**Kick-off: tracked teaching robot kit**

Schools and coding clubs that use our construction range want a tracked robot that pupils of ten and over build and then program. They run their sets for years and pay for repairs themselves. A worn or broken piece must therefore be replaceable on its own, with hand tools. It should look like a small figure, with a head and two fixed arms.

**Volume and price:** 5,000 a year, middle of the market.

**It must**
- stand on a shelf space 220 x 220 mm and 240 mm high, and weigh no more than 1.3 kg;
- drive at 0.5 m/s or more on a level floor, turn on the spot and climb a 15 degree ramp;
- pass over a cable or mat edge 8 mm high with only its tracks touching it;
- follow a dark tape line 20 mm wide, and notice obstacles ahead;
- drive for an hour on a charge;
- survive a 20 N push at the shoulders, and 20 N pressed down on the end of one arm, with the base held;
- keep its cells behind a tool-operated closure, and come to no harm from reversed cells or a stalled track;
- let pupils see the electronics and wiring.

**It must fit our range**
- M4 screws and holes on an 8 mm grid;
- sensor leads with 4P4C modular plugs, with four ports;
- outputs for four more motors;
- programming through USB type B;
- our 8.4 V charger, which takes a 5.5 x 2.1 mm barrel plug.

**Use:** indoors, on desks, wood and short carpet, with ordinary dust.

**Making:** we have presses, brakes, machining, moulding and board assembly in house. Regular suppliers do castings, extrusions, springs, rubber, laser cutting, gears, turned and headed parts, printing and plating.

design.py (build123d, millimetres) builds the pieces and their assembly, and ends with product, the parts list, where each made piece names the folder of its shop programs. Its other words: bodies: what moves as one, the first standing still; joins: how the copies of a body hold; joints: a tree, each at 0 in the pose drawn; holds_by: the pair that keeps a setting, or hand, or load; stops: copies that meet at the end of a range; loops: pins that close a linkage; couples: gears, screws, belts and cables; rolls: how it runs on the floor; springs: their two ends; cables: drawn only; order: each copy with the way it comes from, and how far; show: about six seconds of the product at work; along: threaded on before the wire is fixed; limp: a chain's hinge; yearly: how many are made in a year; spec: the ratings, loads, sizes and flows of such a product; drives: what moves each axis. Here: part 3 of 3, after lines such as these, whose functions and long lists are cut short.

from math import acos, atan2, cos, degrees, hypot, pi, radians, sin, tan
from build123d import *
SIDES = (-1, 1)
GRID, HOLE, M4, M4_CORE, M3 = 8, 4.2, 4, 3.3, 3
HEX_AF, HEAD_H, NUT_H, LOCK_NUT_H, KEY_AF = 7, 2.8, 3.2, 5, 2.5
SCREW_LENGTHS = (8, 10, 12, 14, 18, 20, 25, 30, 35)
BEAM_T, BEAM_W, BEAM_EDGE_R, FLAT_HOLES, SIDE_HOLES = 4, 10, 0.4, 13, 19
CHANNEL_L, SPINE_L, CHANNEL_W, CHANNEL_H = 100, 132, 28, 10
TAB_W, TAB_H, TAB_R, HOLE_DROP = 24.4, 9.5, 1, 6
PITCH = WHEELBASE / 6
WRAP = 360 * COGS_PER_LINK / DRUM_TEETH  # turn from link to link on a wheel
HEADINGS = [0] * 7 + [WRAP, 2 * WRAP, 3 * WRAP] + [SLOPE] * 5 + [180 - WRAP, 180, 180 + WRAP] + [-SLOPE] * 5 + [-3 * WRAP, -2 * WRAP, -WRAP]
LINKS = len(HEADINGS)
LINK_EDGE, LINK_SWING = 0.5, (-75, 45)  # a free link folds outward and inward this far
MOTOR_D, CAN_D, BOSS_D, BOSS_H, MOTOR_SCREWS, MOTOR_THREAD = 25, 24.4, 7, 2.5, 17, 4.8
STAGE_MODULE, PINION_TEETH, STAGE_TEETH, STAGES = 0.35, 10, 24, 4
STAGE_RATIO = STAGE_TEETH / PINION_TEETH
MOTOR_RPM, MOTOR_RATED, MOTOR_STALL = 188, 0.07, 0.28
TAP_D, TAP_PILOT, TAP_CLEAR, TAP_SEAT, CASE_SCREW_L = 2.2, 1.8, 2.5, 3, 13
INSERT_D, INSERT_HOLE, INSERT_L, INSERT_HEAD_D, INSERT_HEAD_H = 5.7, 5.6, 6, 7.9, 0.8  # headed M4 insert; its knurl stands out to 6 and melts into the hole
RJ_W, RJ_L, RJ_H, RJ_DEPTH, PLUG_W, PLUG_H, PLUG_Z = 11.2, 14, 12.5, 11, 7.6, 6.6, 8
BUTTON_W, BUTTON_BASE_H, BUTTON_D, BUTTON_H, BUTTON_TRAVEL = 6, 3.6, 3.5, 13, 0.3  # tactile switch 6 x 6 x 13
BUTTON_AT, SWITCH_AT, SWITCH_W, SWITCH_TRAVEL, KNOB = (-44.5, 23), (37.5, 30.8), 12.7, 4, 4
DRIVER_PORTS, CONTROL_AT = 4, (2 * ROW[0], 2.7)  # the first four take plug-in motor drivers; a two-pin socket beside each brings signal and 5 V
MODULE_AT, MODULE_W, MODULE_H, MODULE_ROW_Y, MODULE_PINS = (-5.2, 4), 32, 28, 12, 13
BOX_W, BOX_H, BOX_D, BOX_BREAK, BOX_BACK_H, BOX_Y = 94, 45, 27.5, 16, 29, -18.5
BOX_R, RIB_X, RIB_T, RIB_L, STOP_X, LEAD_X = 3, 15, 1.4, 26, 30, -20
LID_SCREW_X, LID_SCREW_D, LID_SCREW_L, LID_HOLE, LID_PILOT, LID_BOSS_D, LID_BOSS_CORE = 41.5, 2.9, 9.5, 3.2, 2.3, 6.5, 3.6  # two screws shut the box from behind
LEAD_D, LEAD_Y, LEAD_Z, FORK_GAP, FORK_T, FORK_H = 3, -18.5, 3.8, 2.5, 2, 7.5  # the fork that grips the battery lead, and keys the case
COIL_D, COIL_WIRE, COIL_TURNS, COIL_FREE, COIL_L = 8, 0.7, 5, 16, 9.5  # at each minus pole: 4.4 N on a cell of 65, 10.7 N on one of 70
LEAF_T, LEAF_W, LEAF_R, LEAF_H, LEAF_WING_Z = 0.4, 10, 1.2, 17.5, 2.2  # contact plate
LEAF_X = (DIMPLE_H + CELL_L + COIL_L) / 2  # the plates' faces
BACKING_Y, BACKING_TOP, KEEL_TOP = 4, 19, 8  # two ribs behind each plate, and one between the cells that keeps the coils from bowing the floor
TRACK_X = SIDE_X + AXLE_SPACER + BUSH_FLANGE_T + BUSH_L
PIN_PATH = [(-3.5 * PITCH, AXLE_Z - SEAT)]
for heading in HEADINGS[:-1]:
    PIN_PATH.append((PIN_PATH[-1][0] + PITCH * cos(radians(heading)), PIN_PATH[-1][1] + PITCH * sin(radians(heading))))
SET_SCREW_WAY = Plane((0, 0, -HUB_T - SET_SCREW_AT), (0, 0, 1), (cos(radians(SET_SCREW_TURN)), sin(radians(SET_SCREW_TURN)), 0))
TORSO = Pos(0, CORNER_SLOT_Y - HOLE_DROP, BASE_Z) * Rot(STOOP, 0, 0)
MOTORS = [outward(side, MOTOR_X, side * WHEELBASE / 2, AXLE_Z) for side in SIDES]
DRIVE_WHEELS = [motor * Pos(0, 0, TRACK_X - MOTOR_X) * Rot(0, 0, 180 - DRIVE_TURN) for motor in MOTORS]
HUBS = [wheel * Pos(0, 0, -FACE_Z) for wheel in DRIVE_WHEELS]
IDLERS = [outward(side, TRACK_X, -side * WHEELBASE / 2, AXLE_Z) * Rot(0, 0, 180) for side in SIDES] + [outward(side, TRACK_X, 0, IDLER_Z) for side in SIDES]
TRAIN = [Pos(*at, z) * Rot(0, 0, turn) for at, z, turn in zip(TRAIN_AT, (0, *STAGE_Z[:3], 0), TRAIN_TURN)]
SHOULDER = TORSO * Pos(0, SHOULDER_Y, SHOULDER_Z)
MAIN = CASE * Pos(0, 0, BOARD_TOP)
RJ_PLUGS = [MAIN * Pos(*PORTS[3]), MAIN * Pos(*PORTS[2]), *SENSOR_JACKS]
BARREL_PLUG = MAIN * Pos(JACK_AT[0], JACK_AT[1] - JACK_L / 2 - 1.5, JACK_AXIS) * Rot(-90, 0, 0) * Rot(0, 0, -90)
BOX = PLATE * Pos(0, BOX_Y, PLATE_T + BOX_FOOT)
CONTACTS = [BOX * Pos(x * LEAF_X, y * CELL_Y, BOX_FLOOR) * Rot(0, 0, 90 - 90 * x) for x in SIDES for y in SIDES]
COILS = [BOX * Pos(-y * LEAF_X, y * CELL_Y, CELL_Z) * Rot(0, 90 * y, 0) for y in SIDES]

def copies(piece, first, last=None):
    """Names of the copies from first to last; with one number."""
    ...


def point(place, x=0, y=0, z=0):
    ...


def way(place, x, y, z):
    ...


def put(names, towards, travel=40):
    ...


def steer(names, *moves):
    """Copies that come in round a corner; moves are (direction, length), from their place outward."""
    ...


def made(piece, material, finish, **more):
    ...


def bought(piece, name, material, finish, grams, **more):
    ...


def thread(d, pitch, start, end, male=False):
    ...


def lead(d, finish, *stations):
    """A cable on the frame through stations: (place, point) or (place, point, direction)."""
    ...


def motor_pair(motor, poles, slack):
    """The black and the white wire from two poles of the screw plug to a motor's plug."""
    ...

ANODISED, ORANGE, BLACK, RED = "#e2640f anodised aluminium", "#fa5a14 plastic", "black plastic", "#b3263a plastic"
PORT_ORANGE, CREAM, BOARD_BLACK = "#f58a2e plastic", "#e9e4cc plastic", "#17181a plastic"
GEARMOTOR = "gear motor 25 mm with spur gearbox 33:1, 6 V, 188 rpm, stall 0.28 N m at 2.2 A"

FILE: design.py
TRANSDUCER, RADIO_UNIT = "ultrasonic transducer 16 x 10, 40 kHz, legs 10 apart", "Bluetooth 4.1 serial module 5 V 0.1 W"
SWITCH, SCREW_TERMINAL = "slide switch SPDT, right angle, 12.7 x 6.6, 4 mm travel, 30 V 5 A", "pluggable screw terminal, 4 poles, 3.81 mm, 8 A"
BUTTON = f"tactile switch 6 x 6 x {BUTTON_H}, 1.6 N, with return dome, 12 V 50 mA"
WORLD = Location()
X, Y, Z = [1, 0, 0], [0, 1, 0], [0, 0, 1]
OUT, IN, BELOW = [[side, 0, 0] for side in SIDES], [[-side, 0, 0] for side in SIDES], [0, 0, -1]
ABOVE_T, BELOW_T, FORE_T, AFT_T = way(TORSO, 0, 0, 1), way(TORSO, 0, 0, -1), way(TORSO, 0, -1, 0), way(TORSO, 0, 1, 0)
LEAD_END, SOLDER_AT = (BOX, (LEAD_X, LEAD_Y + 1, LEAD_Z), (0, 1, 0)), (-0.75, 0, LEAF_WING_Z)
NAMES, RUN = ("right", "left"), 250
WHEELS = [f"{name} {wheel}" for wheel in ("drive", "lower idler", "upper idler") for name in NAMES]
CHAINS = [["frame", *[f"{name} link {n}" for n in range(2, LINKS + 1)]] for name in NAMES]
TRAIN_NAMES = ("armature", "first gear", "second gear", "third gear", "drive")
TRAIN_COPIES = [[f"{piece}-{k}" for piece in ("Armature", "First gear", "Second gear", "Third gear", "Output shaft")] for k in (1, 2)]
ON_MAIN = [*copies("Port jack", 4), "USB socket-1", *copies("Motor header", 5), "Barrel socket-1", *copies("Long socket", 2), *copies("Port socket", 5), *copies("Control socket", DRIVER_PORTS),
           *copies("Add-on socket", 2), *copies("Module socket", 2), "Radio socket-1"]


def wheel_steps(k):
    """Wheel k (1 and 2 are driven): its halves are pressed together, and an idler takes its bushes."""
    out, inward = OUT[(k - 1) % 2], IN[(k - 1) % 2]
    bushes = [put(f"Bush-{2 * k - 5}", out, 12), put(f"Bush-{2 * k - 4}", inward, 12)] if k > 2 else []
    return {"group": f"wheel {k}", "steps": [{"put": [f"Wheel gear-{2 * k}"]}, put(f"Wheel gear-{2 * k - 1}", out, 15), *bushes]}


def idler_steps(k, *spacers):
    """Idler k (1 to 4): wheel and spacers are threaded on its axle screw, which then goes through the beam."""
    out, inward = OUT[(k - 1) % 2], IN[(k - 1) % 2]
    return [{"group": f"idler {k}", "steps": [{"put": [f"Screw M4x35-{k}"]}, wheel_steps(k + 2), put(f"@wheel {k + 2}", inward, 45), *[put(name, inward, 30) for name in (f"Axle spacer-{k}", *spacers)]]},
            put(f"@idler {k}", out), put(f"Lock nut-{k}", inward, 12)]


def side_steps(k):
    """One side (1 right, 2 left). Its two bolts go in first, and carry spacers and slotted beam to the base."""
    out, inward, two = OUT[k - 1], IN[k - 1], lambda piece, before=0: copies(piece, before + 2 * k - 1, before + 2 * k)
    motor = [f"{piece}-{k}" for piece in ("Gearbox", "Motor can", "Motor tail", "Motor socket")] + TRAIN_COPIES[k - 1]
    return [
        {"group": f"side {k}", "steps": [{"put": motor}, put(f"Motor bracket-{k}", out), put(two("Motor screw"), out), put(f"Side beam-{k}", out), put(two("Screw M4x8", 4), out),
                                         put(f"Hub-{k}", out), put(f"Set screw-{k}", way(HUBS[k - 1], *SET_SCREW_WAY.z_dir), 30),
                                         wheel_steps(k), put(f"@wheel {k}", out), put(two("Screw M4x18"), out), *idler_steps(k),
                                         put(two("Screw M4x20"), out), put(two("Thin spacer"), inward, 25), put(f"Slotted beam-{k}", inward, 25)]},
        put(f"@side {k}", out, 90), put(two("Square nut", 4), inward, 6),
        # The tensioner's nuts are started on their screws, and slide down the nut way with the beam
        {"group": f"tensioner {k}", "steps": [{"put": [f"Flat beam-{k}"]}, *idler_steps(k + 2, f"Thin spacer-{k + 4}"), put(two("Screw M4x10"), out), *[put(nut, inward, 10) for nut in two("Nut")]]},
        put(f"@tensioner {k}", Z),
    ]


def track_steps(k):
    """Two lengths are pinned link by link on the bench. With the tensioner down, one is laid under the wheels and one over them, and two pins close the loop."""
    out, number = OUT[k - 1], lambda n: (k - 1) * LINKS + n % LINKS + 1
    upper, lower = HEADINGS.index(3 * WRAP), HEADINGS.index(-2 * WRAP)
    steps = []
    for name, first, end, towards in ((f"lower track {k}", lower, upper + LINKS, BELOW), (f"upper track {k}", upper, lower, Z)):
        chain = [step for n in range(first + 1, end) for step in (put(f"Track link-{number(n)}", way(Rot(HEADINGS[n % LINKS], 0, 0), 0, 0, -1), 20), put(f"Track pin-{number(n)}", out))]
        steps += [{"group": name, "steps": [{"put": [f"Track link-{number(first)}"]}, *chain]}, put(f"@{name}", towards, 130)]
    return [*steps, put([f"Track pin-{number(n)}" for n in (upper, lower)], out)]


def drive_to(distance, seconds):
    return {"move": {"roll": distance, **{name: round(distance / PITCH * WRAP) for name in WHEELS}}, "seconds": seconds}


product = {
    "name": "Tracked teaching robot",
    "yearly": 5000,
    "pieces": {
        **made("Channel", "aluminium 5052-H32", ANODISED), **made("Belly", "aluminium 5052-H32", ANODISED), **made("Spine", "aluminium 5052-H32", ANODISED),
        **made("Motor bracket", "aluminium 5052-H32", ANODISED), **made("Foot knee", "aluminium 5052-H32", ANODISED), **made("Top knee", "aluminium 5052-H32", ANODISED),
        **made("Flat beam", "aluminium 5052-H32", ANODISED), **made("Side beam", "aluminium 5052-H32", ANODISED),
        **made("Slotted beam", "aluminium 6063-T6", ANODISED), **made("Neck", "aluminium 6063-T6", ANODISED),
        **made("Hub", "aluminium 6061-T6", "aluminium"), **made("Bush", "brass C360", "brass"), **made("Wheel gear", "acetal (POM)", ORANGE),
        **made("Track link", "TPU", "#222325 plastic"), **made("Track pin", "cold-heading steel C10C", "nickel"),
        **made("Controller cover", "PC", "clear"), **made("Controller tray", "PC", "clear"), **made("Controller housing", "ABS", BLACK),
        **made("Back plate", "PC", "clear"), **made("Battery tray", "ABS", ORANGE), **made("Battery case", "ABS", ORANGE),
        **made("Cell contact", "phosphor bronze", "nickel"), **made("Cell spring", "spring steel", "nickel"), **made("Eye ring", "PC", "clear"),
        **made("Main board", "FR4", BOARD_BLACK), **made("Processor board", "FR4", BOARD_BLACK), **made("Lamp board", "FR4", BOARD_BLACK),
        **made("Light board", "FR4", BOARD_BLACK), **made("Head board", "FR4", BOARD_BLACK), **made("Line board", "FR4", BOARD_BLACK),
        **made("Driver board", "FR4", BOARD_BLACK),
        **bought("Gearbox", GEARMOTOR, "zinc", "zinc steel", 30, threads=[thread(M3, 0.5, [0, y * MOTOR_SCREWS / 2, 0], [0, y * MOTOR_SCREWS / 2, -MOTOR_THREAD]) for y in SIDES]),
        **bought("Motor can", GEARMOTOR, "steel", "zinc steel", 31), **bought("Armature", GEARMOTOR, "steel", "copper", 17),
        **bought("First gear", GEARMOTOR, "steel", "steel", 0.7), **bought("Second gear", GEARMOTOR, "steel", "steel", 0.8), **bought("Third gear", GEARMOTOR, "steel", "steel", 1.1),
        **bought("Output shaft", GEARMOTOR, "steel", "steel", 3.6),
        **bought("Motor tail", GEARMOTOR, "FR4", BOARD_BLACK, 1), **bought("Motor socket", GEARMOTOR, "PA6", CREAM, 0.3),
        **bought("Motor plug", "crimp plug, 2 poles, 2.5 mm, 3 A", "PA6", CREAM, 0.2),
        **bought("Transducer", TRANSDUCER, "aluminium", "aluminium", 1.8), **bought("Transducer mesh", TRANSDUCER, "steel", "steel", 0.1),
        **bought("Line eye", "reflective sensor TCRT5000", "PC", BLACK, 0.3),
        **bought("Port jack", "modular jack RJ10 4P4C, side entry", "PBT", PORT_ORANGE, 1.8), **bought("Upright jack", "modular jack RJ10 4P4C, top entry", "PBT", BLACK, 1.8),
        **bought("Sensor plug", "modular plug RJ10 4P4C", "PC", "clear", 0.9), **bought("USB socket", "USB type B socket, right angle", "steel", "nickel", 3.5),
        **bought("Switch body", SWITCH, "steel", "nickel", 1.2), **bought("Switch knob", SWITCH, "PA6", BLACK, 0.2),
        **bought("Button body", BUTTON, "PA6", BLACK, 0.2), **bought("Button plunger", BUTTON, "PA6", BLACK, 0.1),
        **bought("Motor header", "terminal header, 4 poles, 3.81 mm, right angle, 8 A", "PA6", PORT_ORANGE, 1.2),
        **bought("Screw plug", SCREW_TERMINAL, "PA6", PORT_ORANGE, 2.6), **bought("Clamp screw", SCREW_TERMINAL, "steel", "nickel", 0.15),
        **bought("Barrel socket", "DC barrel socket 5.5 x 2.1, for boards, 24 V 5 A", "PBT", BLACK, 1.7), **bought("Barrel plug", "DC barrel plug 5.5 x 2.1, angled, 5 A", "PVC", BLACK, 3.5),
        **bought("Long socket", "pin socket 1x8, 2.54 mm pitch", "PBT", RED, 0.6), **bought("Port socket", "pin socket 1x6, 2.54 mm pitch", "PBT", RED, 0.5),
        **bought("Add-on socket", "pin socket 1x5, 2.54 mm pitch", "PBT", RED, 0.4), **bought("Add-on header", "pin header 1x5, 2.54 mm pitch", "PBT", RED, 0.3),
        **bought("Module socket", f"pin socket 1x{MODULE_PINS}, 2 mm pitch", "PBT", BLACK, 0.4), **bought("Module header", f"pin header 1x{MODULE_PINS}, 2 mm pitch", "PBT", BLACK, 0.3),
        **bought("Radio socket", "pin socket 1x4, 2 mm pitch", "PBT", BLACK, 0.15), **bought("Control socket", "pin socket 1x2, 2.54 mm pitch", "PBT", RED, 0.2),
        **bought("Driver header", "pin header 1x6, 2.54 mm pitch", "PBT", RED, 0.35), **bought("Control header", "pin header 1x2, 2.54 mm pitch", "PBT", RED, 0.1),
        **bought("Radio module", RADIO_UNIT, "FR4", BOARD_BLACK, 2), **bought("Radio connector", RADIO_UNIT, "PA6", CREAM, 0.6),
        **bought("Cell", "protected lithium-ion cell 18650 with raised plus pole, 3.7 V 2200 mAh, with protection circuit and PTC thermistor", "steel", "#2b62b8 plastic", 45),
        **{f"Screw M4x{n}": {"bought": f"socket screw M4x{n} with 7 mm hexagon head, 2.5 mm key", "material": "steel", "finish": "nickel", "threads": [thread(M4, 0.7, [0, 0, 0], [0, 0, -n], True)]}
           for n in SCREW_LENGTHS},
        "Nut": {"bought": "ISO4032 M4", "finish": "nickel"}, "Lock nut": {"bought": "ISO10511 M4", "finish": "nickel"},
        **bought("Square nut", "square nut M4, 7 x 7 x 3.2", "steel", "nickel", 0.9, threads=[thread(M4, 0.7, [0, 0, 0], [0, 0, NUT_H])]),
        # Motor screws, set screws and the screws in hubs and bracket lugs go in with thread-locker
        "Motor screw": {"bought": "ISO7045 M3x6"}, "Set screw": {"bought": "ISO4026 M3x4"},
        **bought("Insert", "headed heat-set insert M4 x 6, knurled, for a 5.6 hole", "brass", "brass", 0.8, threads=[thread(M4, 0.7, [0, 0, 0], [0, 0, INSERT_L])]),
        "Case screw": {"bought": f"TAPPING 2.2x{CASE_SCREW_L}"}, "Contact screw": {"bought": "TAPPING 2.2x5"}, "Lid screw": {"bought": f"TAPPING {LID_SCREW_D}x{LID_SCREW_L}"},
        **bought("Thin spacer", "round spacer M4 x 2, outside 7, nylon", "PA6", CREAM, 0.06), **bought("Plate spacer", "round spacer M4 x 5, outside 7, nylon", "PA6", CREAM, 0.14),
        **bought("Axle spacer", "round spacer M4 x 10, outside 7, nylon", "PA6", CREAM, 0.28), **bought("Belly spacer", "round spacer M4 x 17, outside 7, nylon", "PA6", CREAM, 0.48),
    },
    "bodies": {
        "frame": ["Channel-1"],
        **{chain[n]: [f"Track link-{k * LINKS + n + 1}", f"Track pin-{k * LINKS + n + 1}"] for k, chain in enumerate(CHAINS) for n in range(1, LINKS)},
        **{WHEELS[k - 1]: [f"Output shaft-{k}", f"Hub-{k}", f"Set screw-{k}", *copies("Wheel gear", 2 * k - 1, 2 * k), *copies("Screw M4x18", 2 * k - 1, 2 * k)] for k in (1, 2)},
        **{WHEELS[k - 1]: copies("Wheel gear", 2 * k - 1, 2 * k) for k in range(3, 7)},
        **{f"{name} {part}": [copy] for name, train in zip(NAMES, TRAIN_COPIES) for part, copy in zip(TRAIN_NAMES[:-1], train)},
        "switch knob": ["Switch knob-1"], "button plunger": ["Button plunger-1"],
    },
    "joins": [
        *[[f"Wheel gear-{k}", f"Wheel gear-{k + 1}", "press"] for k in range(1, 12, 2)],
        *[[f"Track pin-{k}", f"Track link-{k}", "press"] for k in range(1, 2 * LINKS + 1)],
        *[[copy, "Controller tray-1", "press"] for copy in copies("Insert", 4)],  # knurled inserts, melted into their holes
        *[[copy, "Main board-1", "solder"] for copy in [*ON_MAIN, "Switch body-1", "Button body-1"]],
        *[[copy, "Head board-1", "solder"] for copy in [*copies("Transducer", 2), "Upright jack-1"]],
        *[[copy, "Line board-1", "solder"] for copy in [*copies("Line eye", 2), "Upright jack-2"]],
        *[[copy, "Processor board-1", "solder"] for copy in copies("Module header", 2)],
        ["Add-on header-1", "Light board-1", "solder"], ["Add-on header-2", "Lamp board-1", "solder"],
        *[[f"{header}-{k}", f"Driver board-{k}", "solder"] for header in ("Driver header", "Control header") for k in range(1, DRIVER_PORTS + 1)],
        # Modules and plugs are held by the spring of their contacts, and pull out by hand
        *[[f"{a}-{k}", f"{b}-{k}", "press"] for a, b in (("Module header", "Module socket"), ("Add-on header", "Add-on socket"), ("Motor plug", "Motor socket")) for k in (1, 2)],
        *[[f"{a}-{k}", f"{b}-{k}", "press"] for a, b in (("Driver header", "Port socket"), ("Control header", "Control socket")) for k in range(1, DRIVER_PORTS + 1)],
        ["Radio module-1", "Radio socket-1", "press"], ["Screw plug-1", "Motor header-5", "press"], ["Barrel plug-1", "Barrel socket-1", "press"],
        *[[plug, socket, "snap"] for plug, socket in zip(copies("Sensor plug", 4), ["Port jack-4", "Port jack-3", *copies("Upright jack", 2)])],
        ["Cell spring-1", "Cell contact-3", "solder"], ["Cell spring-2", "Cell contact-2", "solder"],
    ],
    "springs": [{"copy": f"Cell spring-{k}", "from": ["frame", point(place)], "to": ["frame", point(place, z=COIL_L)]} for k, place in enumerate(COILS, 1)],
    "joints": [
        *[{"name": name, "type": "hinge", "on": "frame", "moves": name, "at": point(place), "axis": X} for name, place in zip(WHEELS, DRIVE_WHEELS + IDLERS)],
        *[{"name": f"{name} {part}", "type": "hinge", "on": "frame", "moves": f"{name} {part}", "at": point(motor * place), "axis": X}
          for name, motor in zip(NAMES, MOTORS) for part, place in zip(TRAIN_NAMES[:-1], TRAIN)],
        *[{"name": chain[n], "type": "hinge", "on": chain[n - 1], "moves": chain[n], "at": point(WORLD, side * TRACK_X, *PIN_PATH[n]), "axis": X, "limp": True,
           "range": [round(end - (HEADINGS[n] - HEADINGS[n - 1]) % 360, 1) for end in LINK_SWING]} for side, chain in zip(SIDES, CHAINS) for n in range(1, LINKS)],
        {"name": "power switch", "type": "slide", "on": "frame", "moves": "switch knob", "at": point(MAIN, *SWITCH_AT, 3.3), "axis": X, "range": [0, SWITCH_TRAVEL], "holds_by": ["Switch knob-1", "Switch body-1"]},
        {"name": "button", "type": "slide", "on": "frame", "moves": "button plunger", "at": point(MAIN, *BUTTON_AT, BUTTON_BASE_H), "axis": AFT_T, "range": [0, BUTTON_TRAVEL], "holds_by": "hand"},
    ],
    "stops": [*[{"joint": "power switch", "at": at, "between": ["Switch knob-1", "Switch body-1"]} for at in (0, SWITCH_TRAVEL)],
              *[{"joint": "button", "at": at, "between": ["Button plunger-1", "Button body-1"]} for at in (0, BUTTON_TRAVEL)]],
    "loops": [{"between": [chain[-1], chain[0]], "at": point(WORLD, side * TRACK_X, *PIN_PATH[0]), "axis": X} for side, chain in zip(SIDES, CHAINS)],
    "couples": [
        *[{"follows": f"{name} {TRAIN_NAMES[k - 1]}", "drive": f"{name} {TRAIN_NAMES[k]}", "ratio": -STAGE_RATIO, "between": [train[k - 1], train[k]]}
          for name, train in zip(NAMES, TRAIN_COPIES) for k in range(STAGES, 0, -1)],
    ],
    # Each track is a closed chain of pinned links. Their cogs mesh with the drum of the drive wheel and carry both idlers round: 200 mm a turn, 0.63 m/s.
    "rolls": {"along": [0, -1, 0], "wheels": []},
    "drives": [{"joint": WHEELS[k - 1], "by": [f"Gearbox-{k}", f"Output shaft-{k}"], "rated": MOTOR_RATED, "peak": MOTOR_STALL, "speed": 6 * MOTOR_RPM, "brake": False} for k in (1, 2)],
    # Supply rails
    #   VM, 7.4 V: two protected 18650 cells in series, battery lead, barrel socket, resettable fuse, a transistor that blocks reversed cells, power switch.
    #     1.2 A at rated load; with both motors at rest 3.6 A at 6 V, where the bridges need 4.5. The box stays shut for charging: its plug goes into the kit's 8.4 V charger.
    #   +5V, 0.7 A: step-down converter behind a diode on the main board, for the processor, radio, add-on boards, plug-in drivers and the four sensor ports.
    # Loads
    #   Right and left motor: one 4.1 A H-bridge each on the main board, limited to the stall current of 2.2 A and pulsed down to the motors' 6 V;
    #     a 0.75 A resettable fuse cuts off a motor that stays stalled. Motor header 5, screw plug, a black and a white wire each.
    #   Motor headers 1 to 4 are spare: each is fed by a plug-in driver, an H-bridge with a small processor, which gets VM, 5 V and a one-wire command line of its own.
    #   Ultrasonic head with six RGB lamps: port A, 4-core lead wired pin to pin (5 V, ground, one signal). Line sensor: port B, the same lead.
    #   Infrared receiver, microphone, button and buzzer are on the main board; light sensor, RGB lamp and radio plug into it.
    #   There are no encoders, brakes or stop button: the power switch cuts VM, and with it the drives.
    "cables": [
        lead(3.5, "black rubber", (RJ_PLUGS[0], (0, RJ_L / 2 + 1.4, PLUG_Z), (0, 1, 0)), (TORSO, (26, -29, 103)), (TORSO, (38, -11, 107)), (TORSO, (48, 7, 112)),
             (TORSO, (48.5, 15, 126), (-0.1, 0, 1)), (TORSO, (43, 16, 139)), (TORSO, (29, 19, 150)), (TORSO, (11, 19, 156)), (RJ_PLUGS[2], (0, RJ_L / 2 + 1.4, PLUG_Z), (0, -1, 0))),
        lead(3.5, "black rubber", (RJ_PLUGS[1], (0, RJ_L / 2 + 1.4, PLUG_Z), (0, 1, 0)), (TORSO, (13, -23, 103), (0.25, 1, 0)), (TORSO, (18, -6, 95)), (TORSO, (19, 3, 78)),
             (TORSO, (19, 10, 52)), (TORSO, (9, 19, 26)), (RJ_PLUGS[3], (0, RJ_L / 2 + 1.4, PLUG_Z), (0, -1, 0))),
        lead(LEAD_D, "black rubber", (BARREL_PLUG, (-8, 0, -8.2), (-1, 0, 0)), (WORLD, (38, -17, 35), (-0.3, 0, -1)), (WORLD, (34, -17, 26), (-0.3, 0, -1)), (WORLD, (30, -6, 16), (0, 1, 0)),
             (WORLD, (28, 10, 16), (0, 1, 0)), (WORLD, (26, 24, 32)), (WORLD, (22, 27, 80)), (BOX, (LEAD_X, -BOX_H / 2 - 8, LEAD_Z), (0, 1, 0)), LEAD_END),
        lead(1.5, "red plastic", LEAD_END, (BOX, (-26, -13.5, 3.4), (-1, 0.3, 0)), (CONTACTS[0], SOLDER_AT, (1, -0.5, 0))),
        lead(1.5, BLACK, LEAD_END, (BOX, (-23, -11, 3.2)), (BOX, (-26, -3.5, 5)), (BOX, (-31.5, 0, KEEL_TOP + 1), (-1, 0.6, 0)), (BOX, (-36, 4, 6.5)), (CONTACTS[1], SOLDER_AT, (1, -1, 0))),
        lead(1.5, BLACK, (CONTACTS[2], SOLDER_AT, (-0.5, 1, 0)), (BOX, (LEAF_X - 3.5, -3.5, 7.5)), (BOX, (LEAF_X - 4, 0, KEEL_TOP + 1), (0, 1, 0)), (BOX, (LEAF_X - 3.5, 3, 6)),
             (CONTACTS[3], SOLDER_AT, (0.5, 1, 0))),
        *motor_pair(0, (2, 3), [(34, -46, 33), (37, -50, 22), (28, -50, 13), (15, -46, 19), (9, -39, 34), (1, -38, 48), (-12, -50, 50.5), (-24, -65, 48), (-33, -72, 35), (-44, -68, 18),
                                (-50, -57, 13), (-42, -43, 19), (-20, -38, 28), (3, -40, 33), (13, -49, 39)]),
        *motor_pair(1, (0, 1), [(26, -35, 32), (35, -33, 23), (48, -22, 17), (51, 0, 14), (42, 24, 17), (16, 36, 28), (-6, 40, 36), (-14, 49, 40)]),
    ],
    "order": [
        {"put": ["Channel-1"]}, put("Spine-1", Z), put(copies("Screw M4x8", 2), BELOW), put(copies("Square nut", 2), Z, 8),
        put("Foot knee-1", [0, -1, 0], 30), put(copies("Screw M4x30", 2), Z), put(copies("Screw M4x8", 9, 10), FORE_T, 20), put(copies("Square nut", 15, 16), AFT_T, 15),
        *side_steps(1), *side_steps(2),
        # The foot knee's two long screws guide spacers, belly and line sensor; the side bolts are tightened once the belly's forks are home
        put(copies("Belly spacer", 2), BELOW), put("Belly-1", BELOW),
        {"group": "line sensor", "steps": [{"put": ["Line board-1"]}, put(copies("Line eye", 2), BELOW), put("Upright jack-2", Z)]},
        put("@line sensor", BELOW), put(copies("Lock nut", 5, 6), BELOW),
        *track_steps(1), *track_steps(2),
        {"group": "shoulder", "steps": [
            {"put": ["Channel-2"]}, put("Neck-1", ABOVE_T), put("Top knee-1", BELOW_T), put(copies("Screw M4x12", 2), BELOW_T),
            *[step for k in (1, 2) for step in (put(f"Flat beam-{k + 2}", OUT[k - 1]), put(copies("Screw M4x10", 2 * k + 3, 2 * k + 4), OUT[k - 1]), put(copies("Square nut", 2 * k + 7, 2 * k + 8), IN[k - 1], 8))]]},
        put("@shoulder", ABOVE_T), put(copies("Screw M4x8", 3, 4), ABOVE_T), put(copies("Square nut", 3, 4), BELOW_T, 8),
        {"group": "head", "steps": [{"put": ["Head board-1"]}, put(copies("Eye ring", 2), FORE_T), *[put([f"Transducer-{k}", f"Transducer mesh-{k}"], FORE_T) for k in (1, 2)], put("Upright jack-1", AFT_T)]},
        put("@head", FORE_T), put(copies("Screw M4x14", 2), FORE_T), put(copies("Nut", 5, 6), AFT_T),
        {"group": "processor", "steps": [{"put": ["Processor board-1"]}, put(copies("Module header", 2), AFT_T)]},
        {"group": "lamp", "steps": [{"put": ["Lamp board-1"]}, put("Add-on header-2", AFT_T)]},
        {"group": "light", "steps": [{"put": ["Light board-1"]}, put("Add-on header-1", AFT_T)]},
        *[{"group": f"driver {k}", "steps": [{"put": [f"Driver board-{k}"]}, put(f"Driver header-{k}", AFT_T), put(f"Control header-{k}", AFT_T)]} for k in range(1, DRIVER_PORTS + 1)],
        {"group": "main board", "steps": [
            {"put": ["Main board-1"]}, *[put(copy, FORE_T, 20) for copy in ON_MAIN], put(["Switch body-1", "Switch knob-1"], FORE_T, 20),
            put(["Button body-1", "Button plunger-1"], FORE_T, 20), put("@processor", FORE_T), put("@lamp", FORE_T), put("@light", FORE_T), *[put(f"@driver {k}", FORE_T) for k in range(1, DRIVER_PORTS + 1)], put(["Radio module-1", "Radio connector-1"], FORE_T)]},
        {"group": "controller", "steps": [{"put": ["Controller tray-1"]}, put(copies("Insert", 4), FORE_T), put("@main board", FORE_T), put("Controller cover-1", FORE_T), put(copies("Case screw", 4), AFT_T)]},
        put("Controller housing-1", FORE_T, 60), put("@controller", FORE_T, 70), put(copies("Screw M4x25", 4), AFT_T),
        put(copies("Plate spacer", 2), AFT_T), put("Back plate-1", AFT_T), put(copies("Screw M4x14", 3, 4), AFT_T), steer(copies("Square nut", 13, 14), (FORE_T, 6), (BELOW_T, 15), (FORE_T, 60)),
        *[{"group": f"minus contact {k}", "steps": [{"put": [f"Cell contact-{4 - k}"]}, put(f"Cell spring-{k}", way(COILS[k - 1], 0, 0, 1), 10)]} for k in (1, 2)],
        {"group": "battery tray", "steps": [{"put": ["Battery tray-1"]}, put(["Cell contact-1", "Cell contact-4"], AFT_T), put("@minus contact 1", AFT_T), put("@minus contact 2", AFT_T),
                                            put(copies("Contact screw", 4), AFT_T)]},
        put("@battery tray", AFT_T), put(copies("Screw M4x14", 5, 6), AFT_T), put(copies("Nut", 7, 8), FORE_T, 10), put(copies("Cell", 2), AFT_T), put("Battery case-1", AFT_T), put(copies("Lid screw", 2), AFT_T),
        put(copies("Sensor plug", 2), ABOVE_T, 15), put("Sensor plug-3", AFT_T, 15), steer(["Sensor plug-4"], (Z, 15), (OUT[0], 30), (Y, 80)),
        put(["Screw plug-1", *copies("Clamp screw", 4)], BELOW_T, 15), put("Barrel plug-1", BELOW_T, 15), put("Motor plug-1", X, 10), put("Motor plug-2", OUT[0], 10),
    ],
    "show": [{"light": True, "seconds": 0.5}, drive_to(RUN, 2.5), drive_to(-RUN / 5, 2.5), drive_to(0, 1), {"move": {"power switch": SWITCH_TRAVEL}, "seconds": 0.5}],
    "spec": {"grams": 1100, "volts": 7.4,
             # A hand's push on the shoulder and on an arm's tip, each more than tips the robot over
             "loads": [{"on": "Channel-2", "newtons": 20, "way": Y}, {"on": "Flat beam-3", "newtons": 20, "way": BELOW, "at": point(SHOULDER, -(CHANNEL_L + BEAM_T) / 2, -11 * GRID, -HOLE_DROP)}]},
}
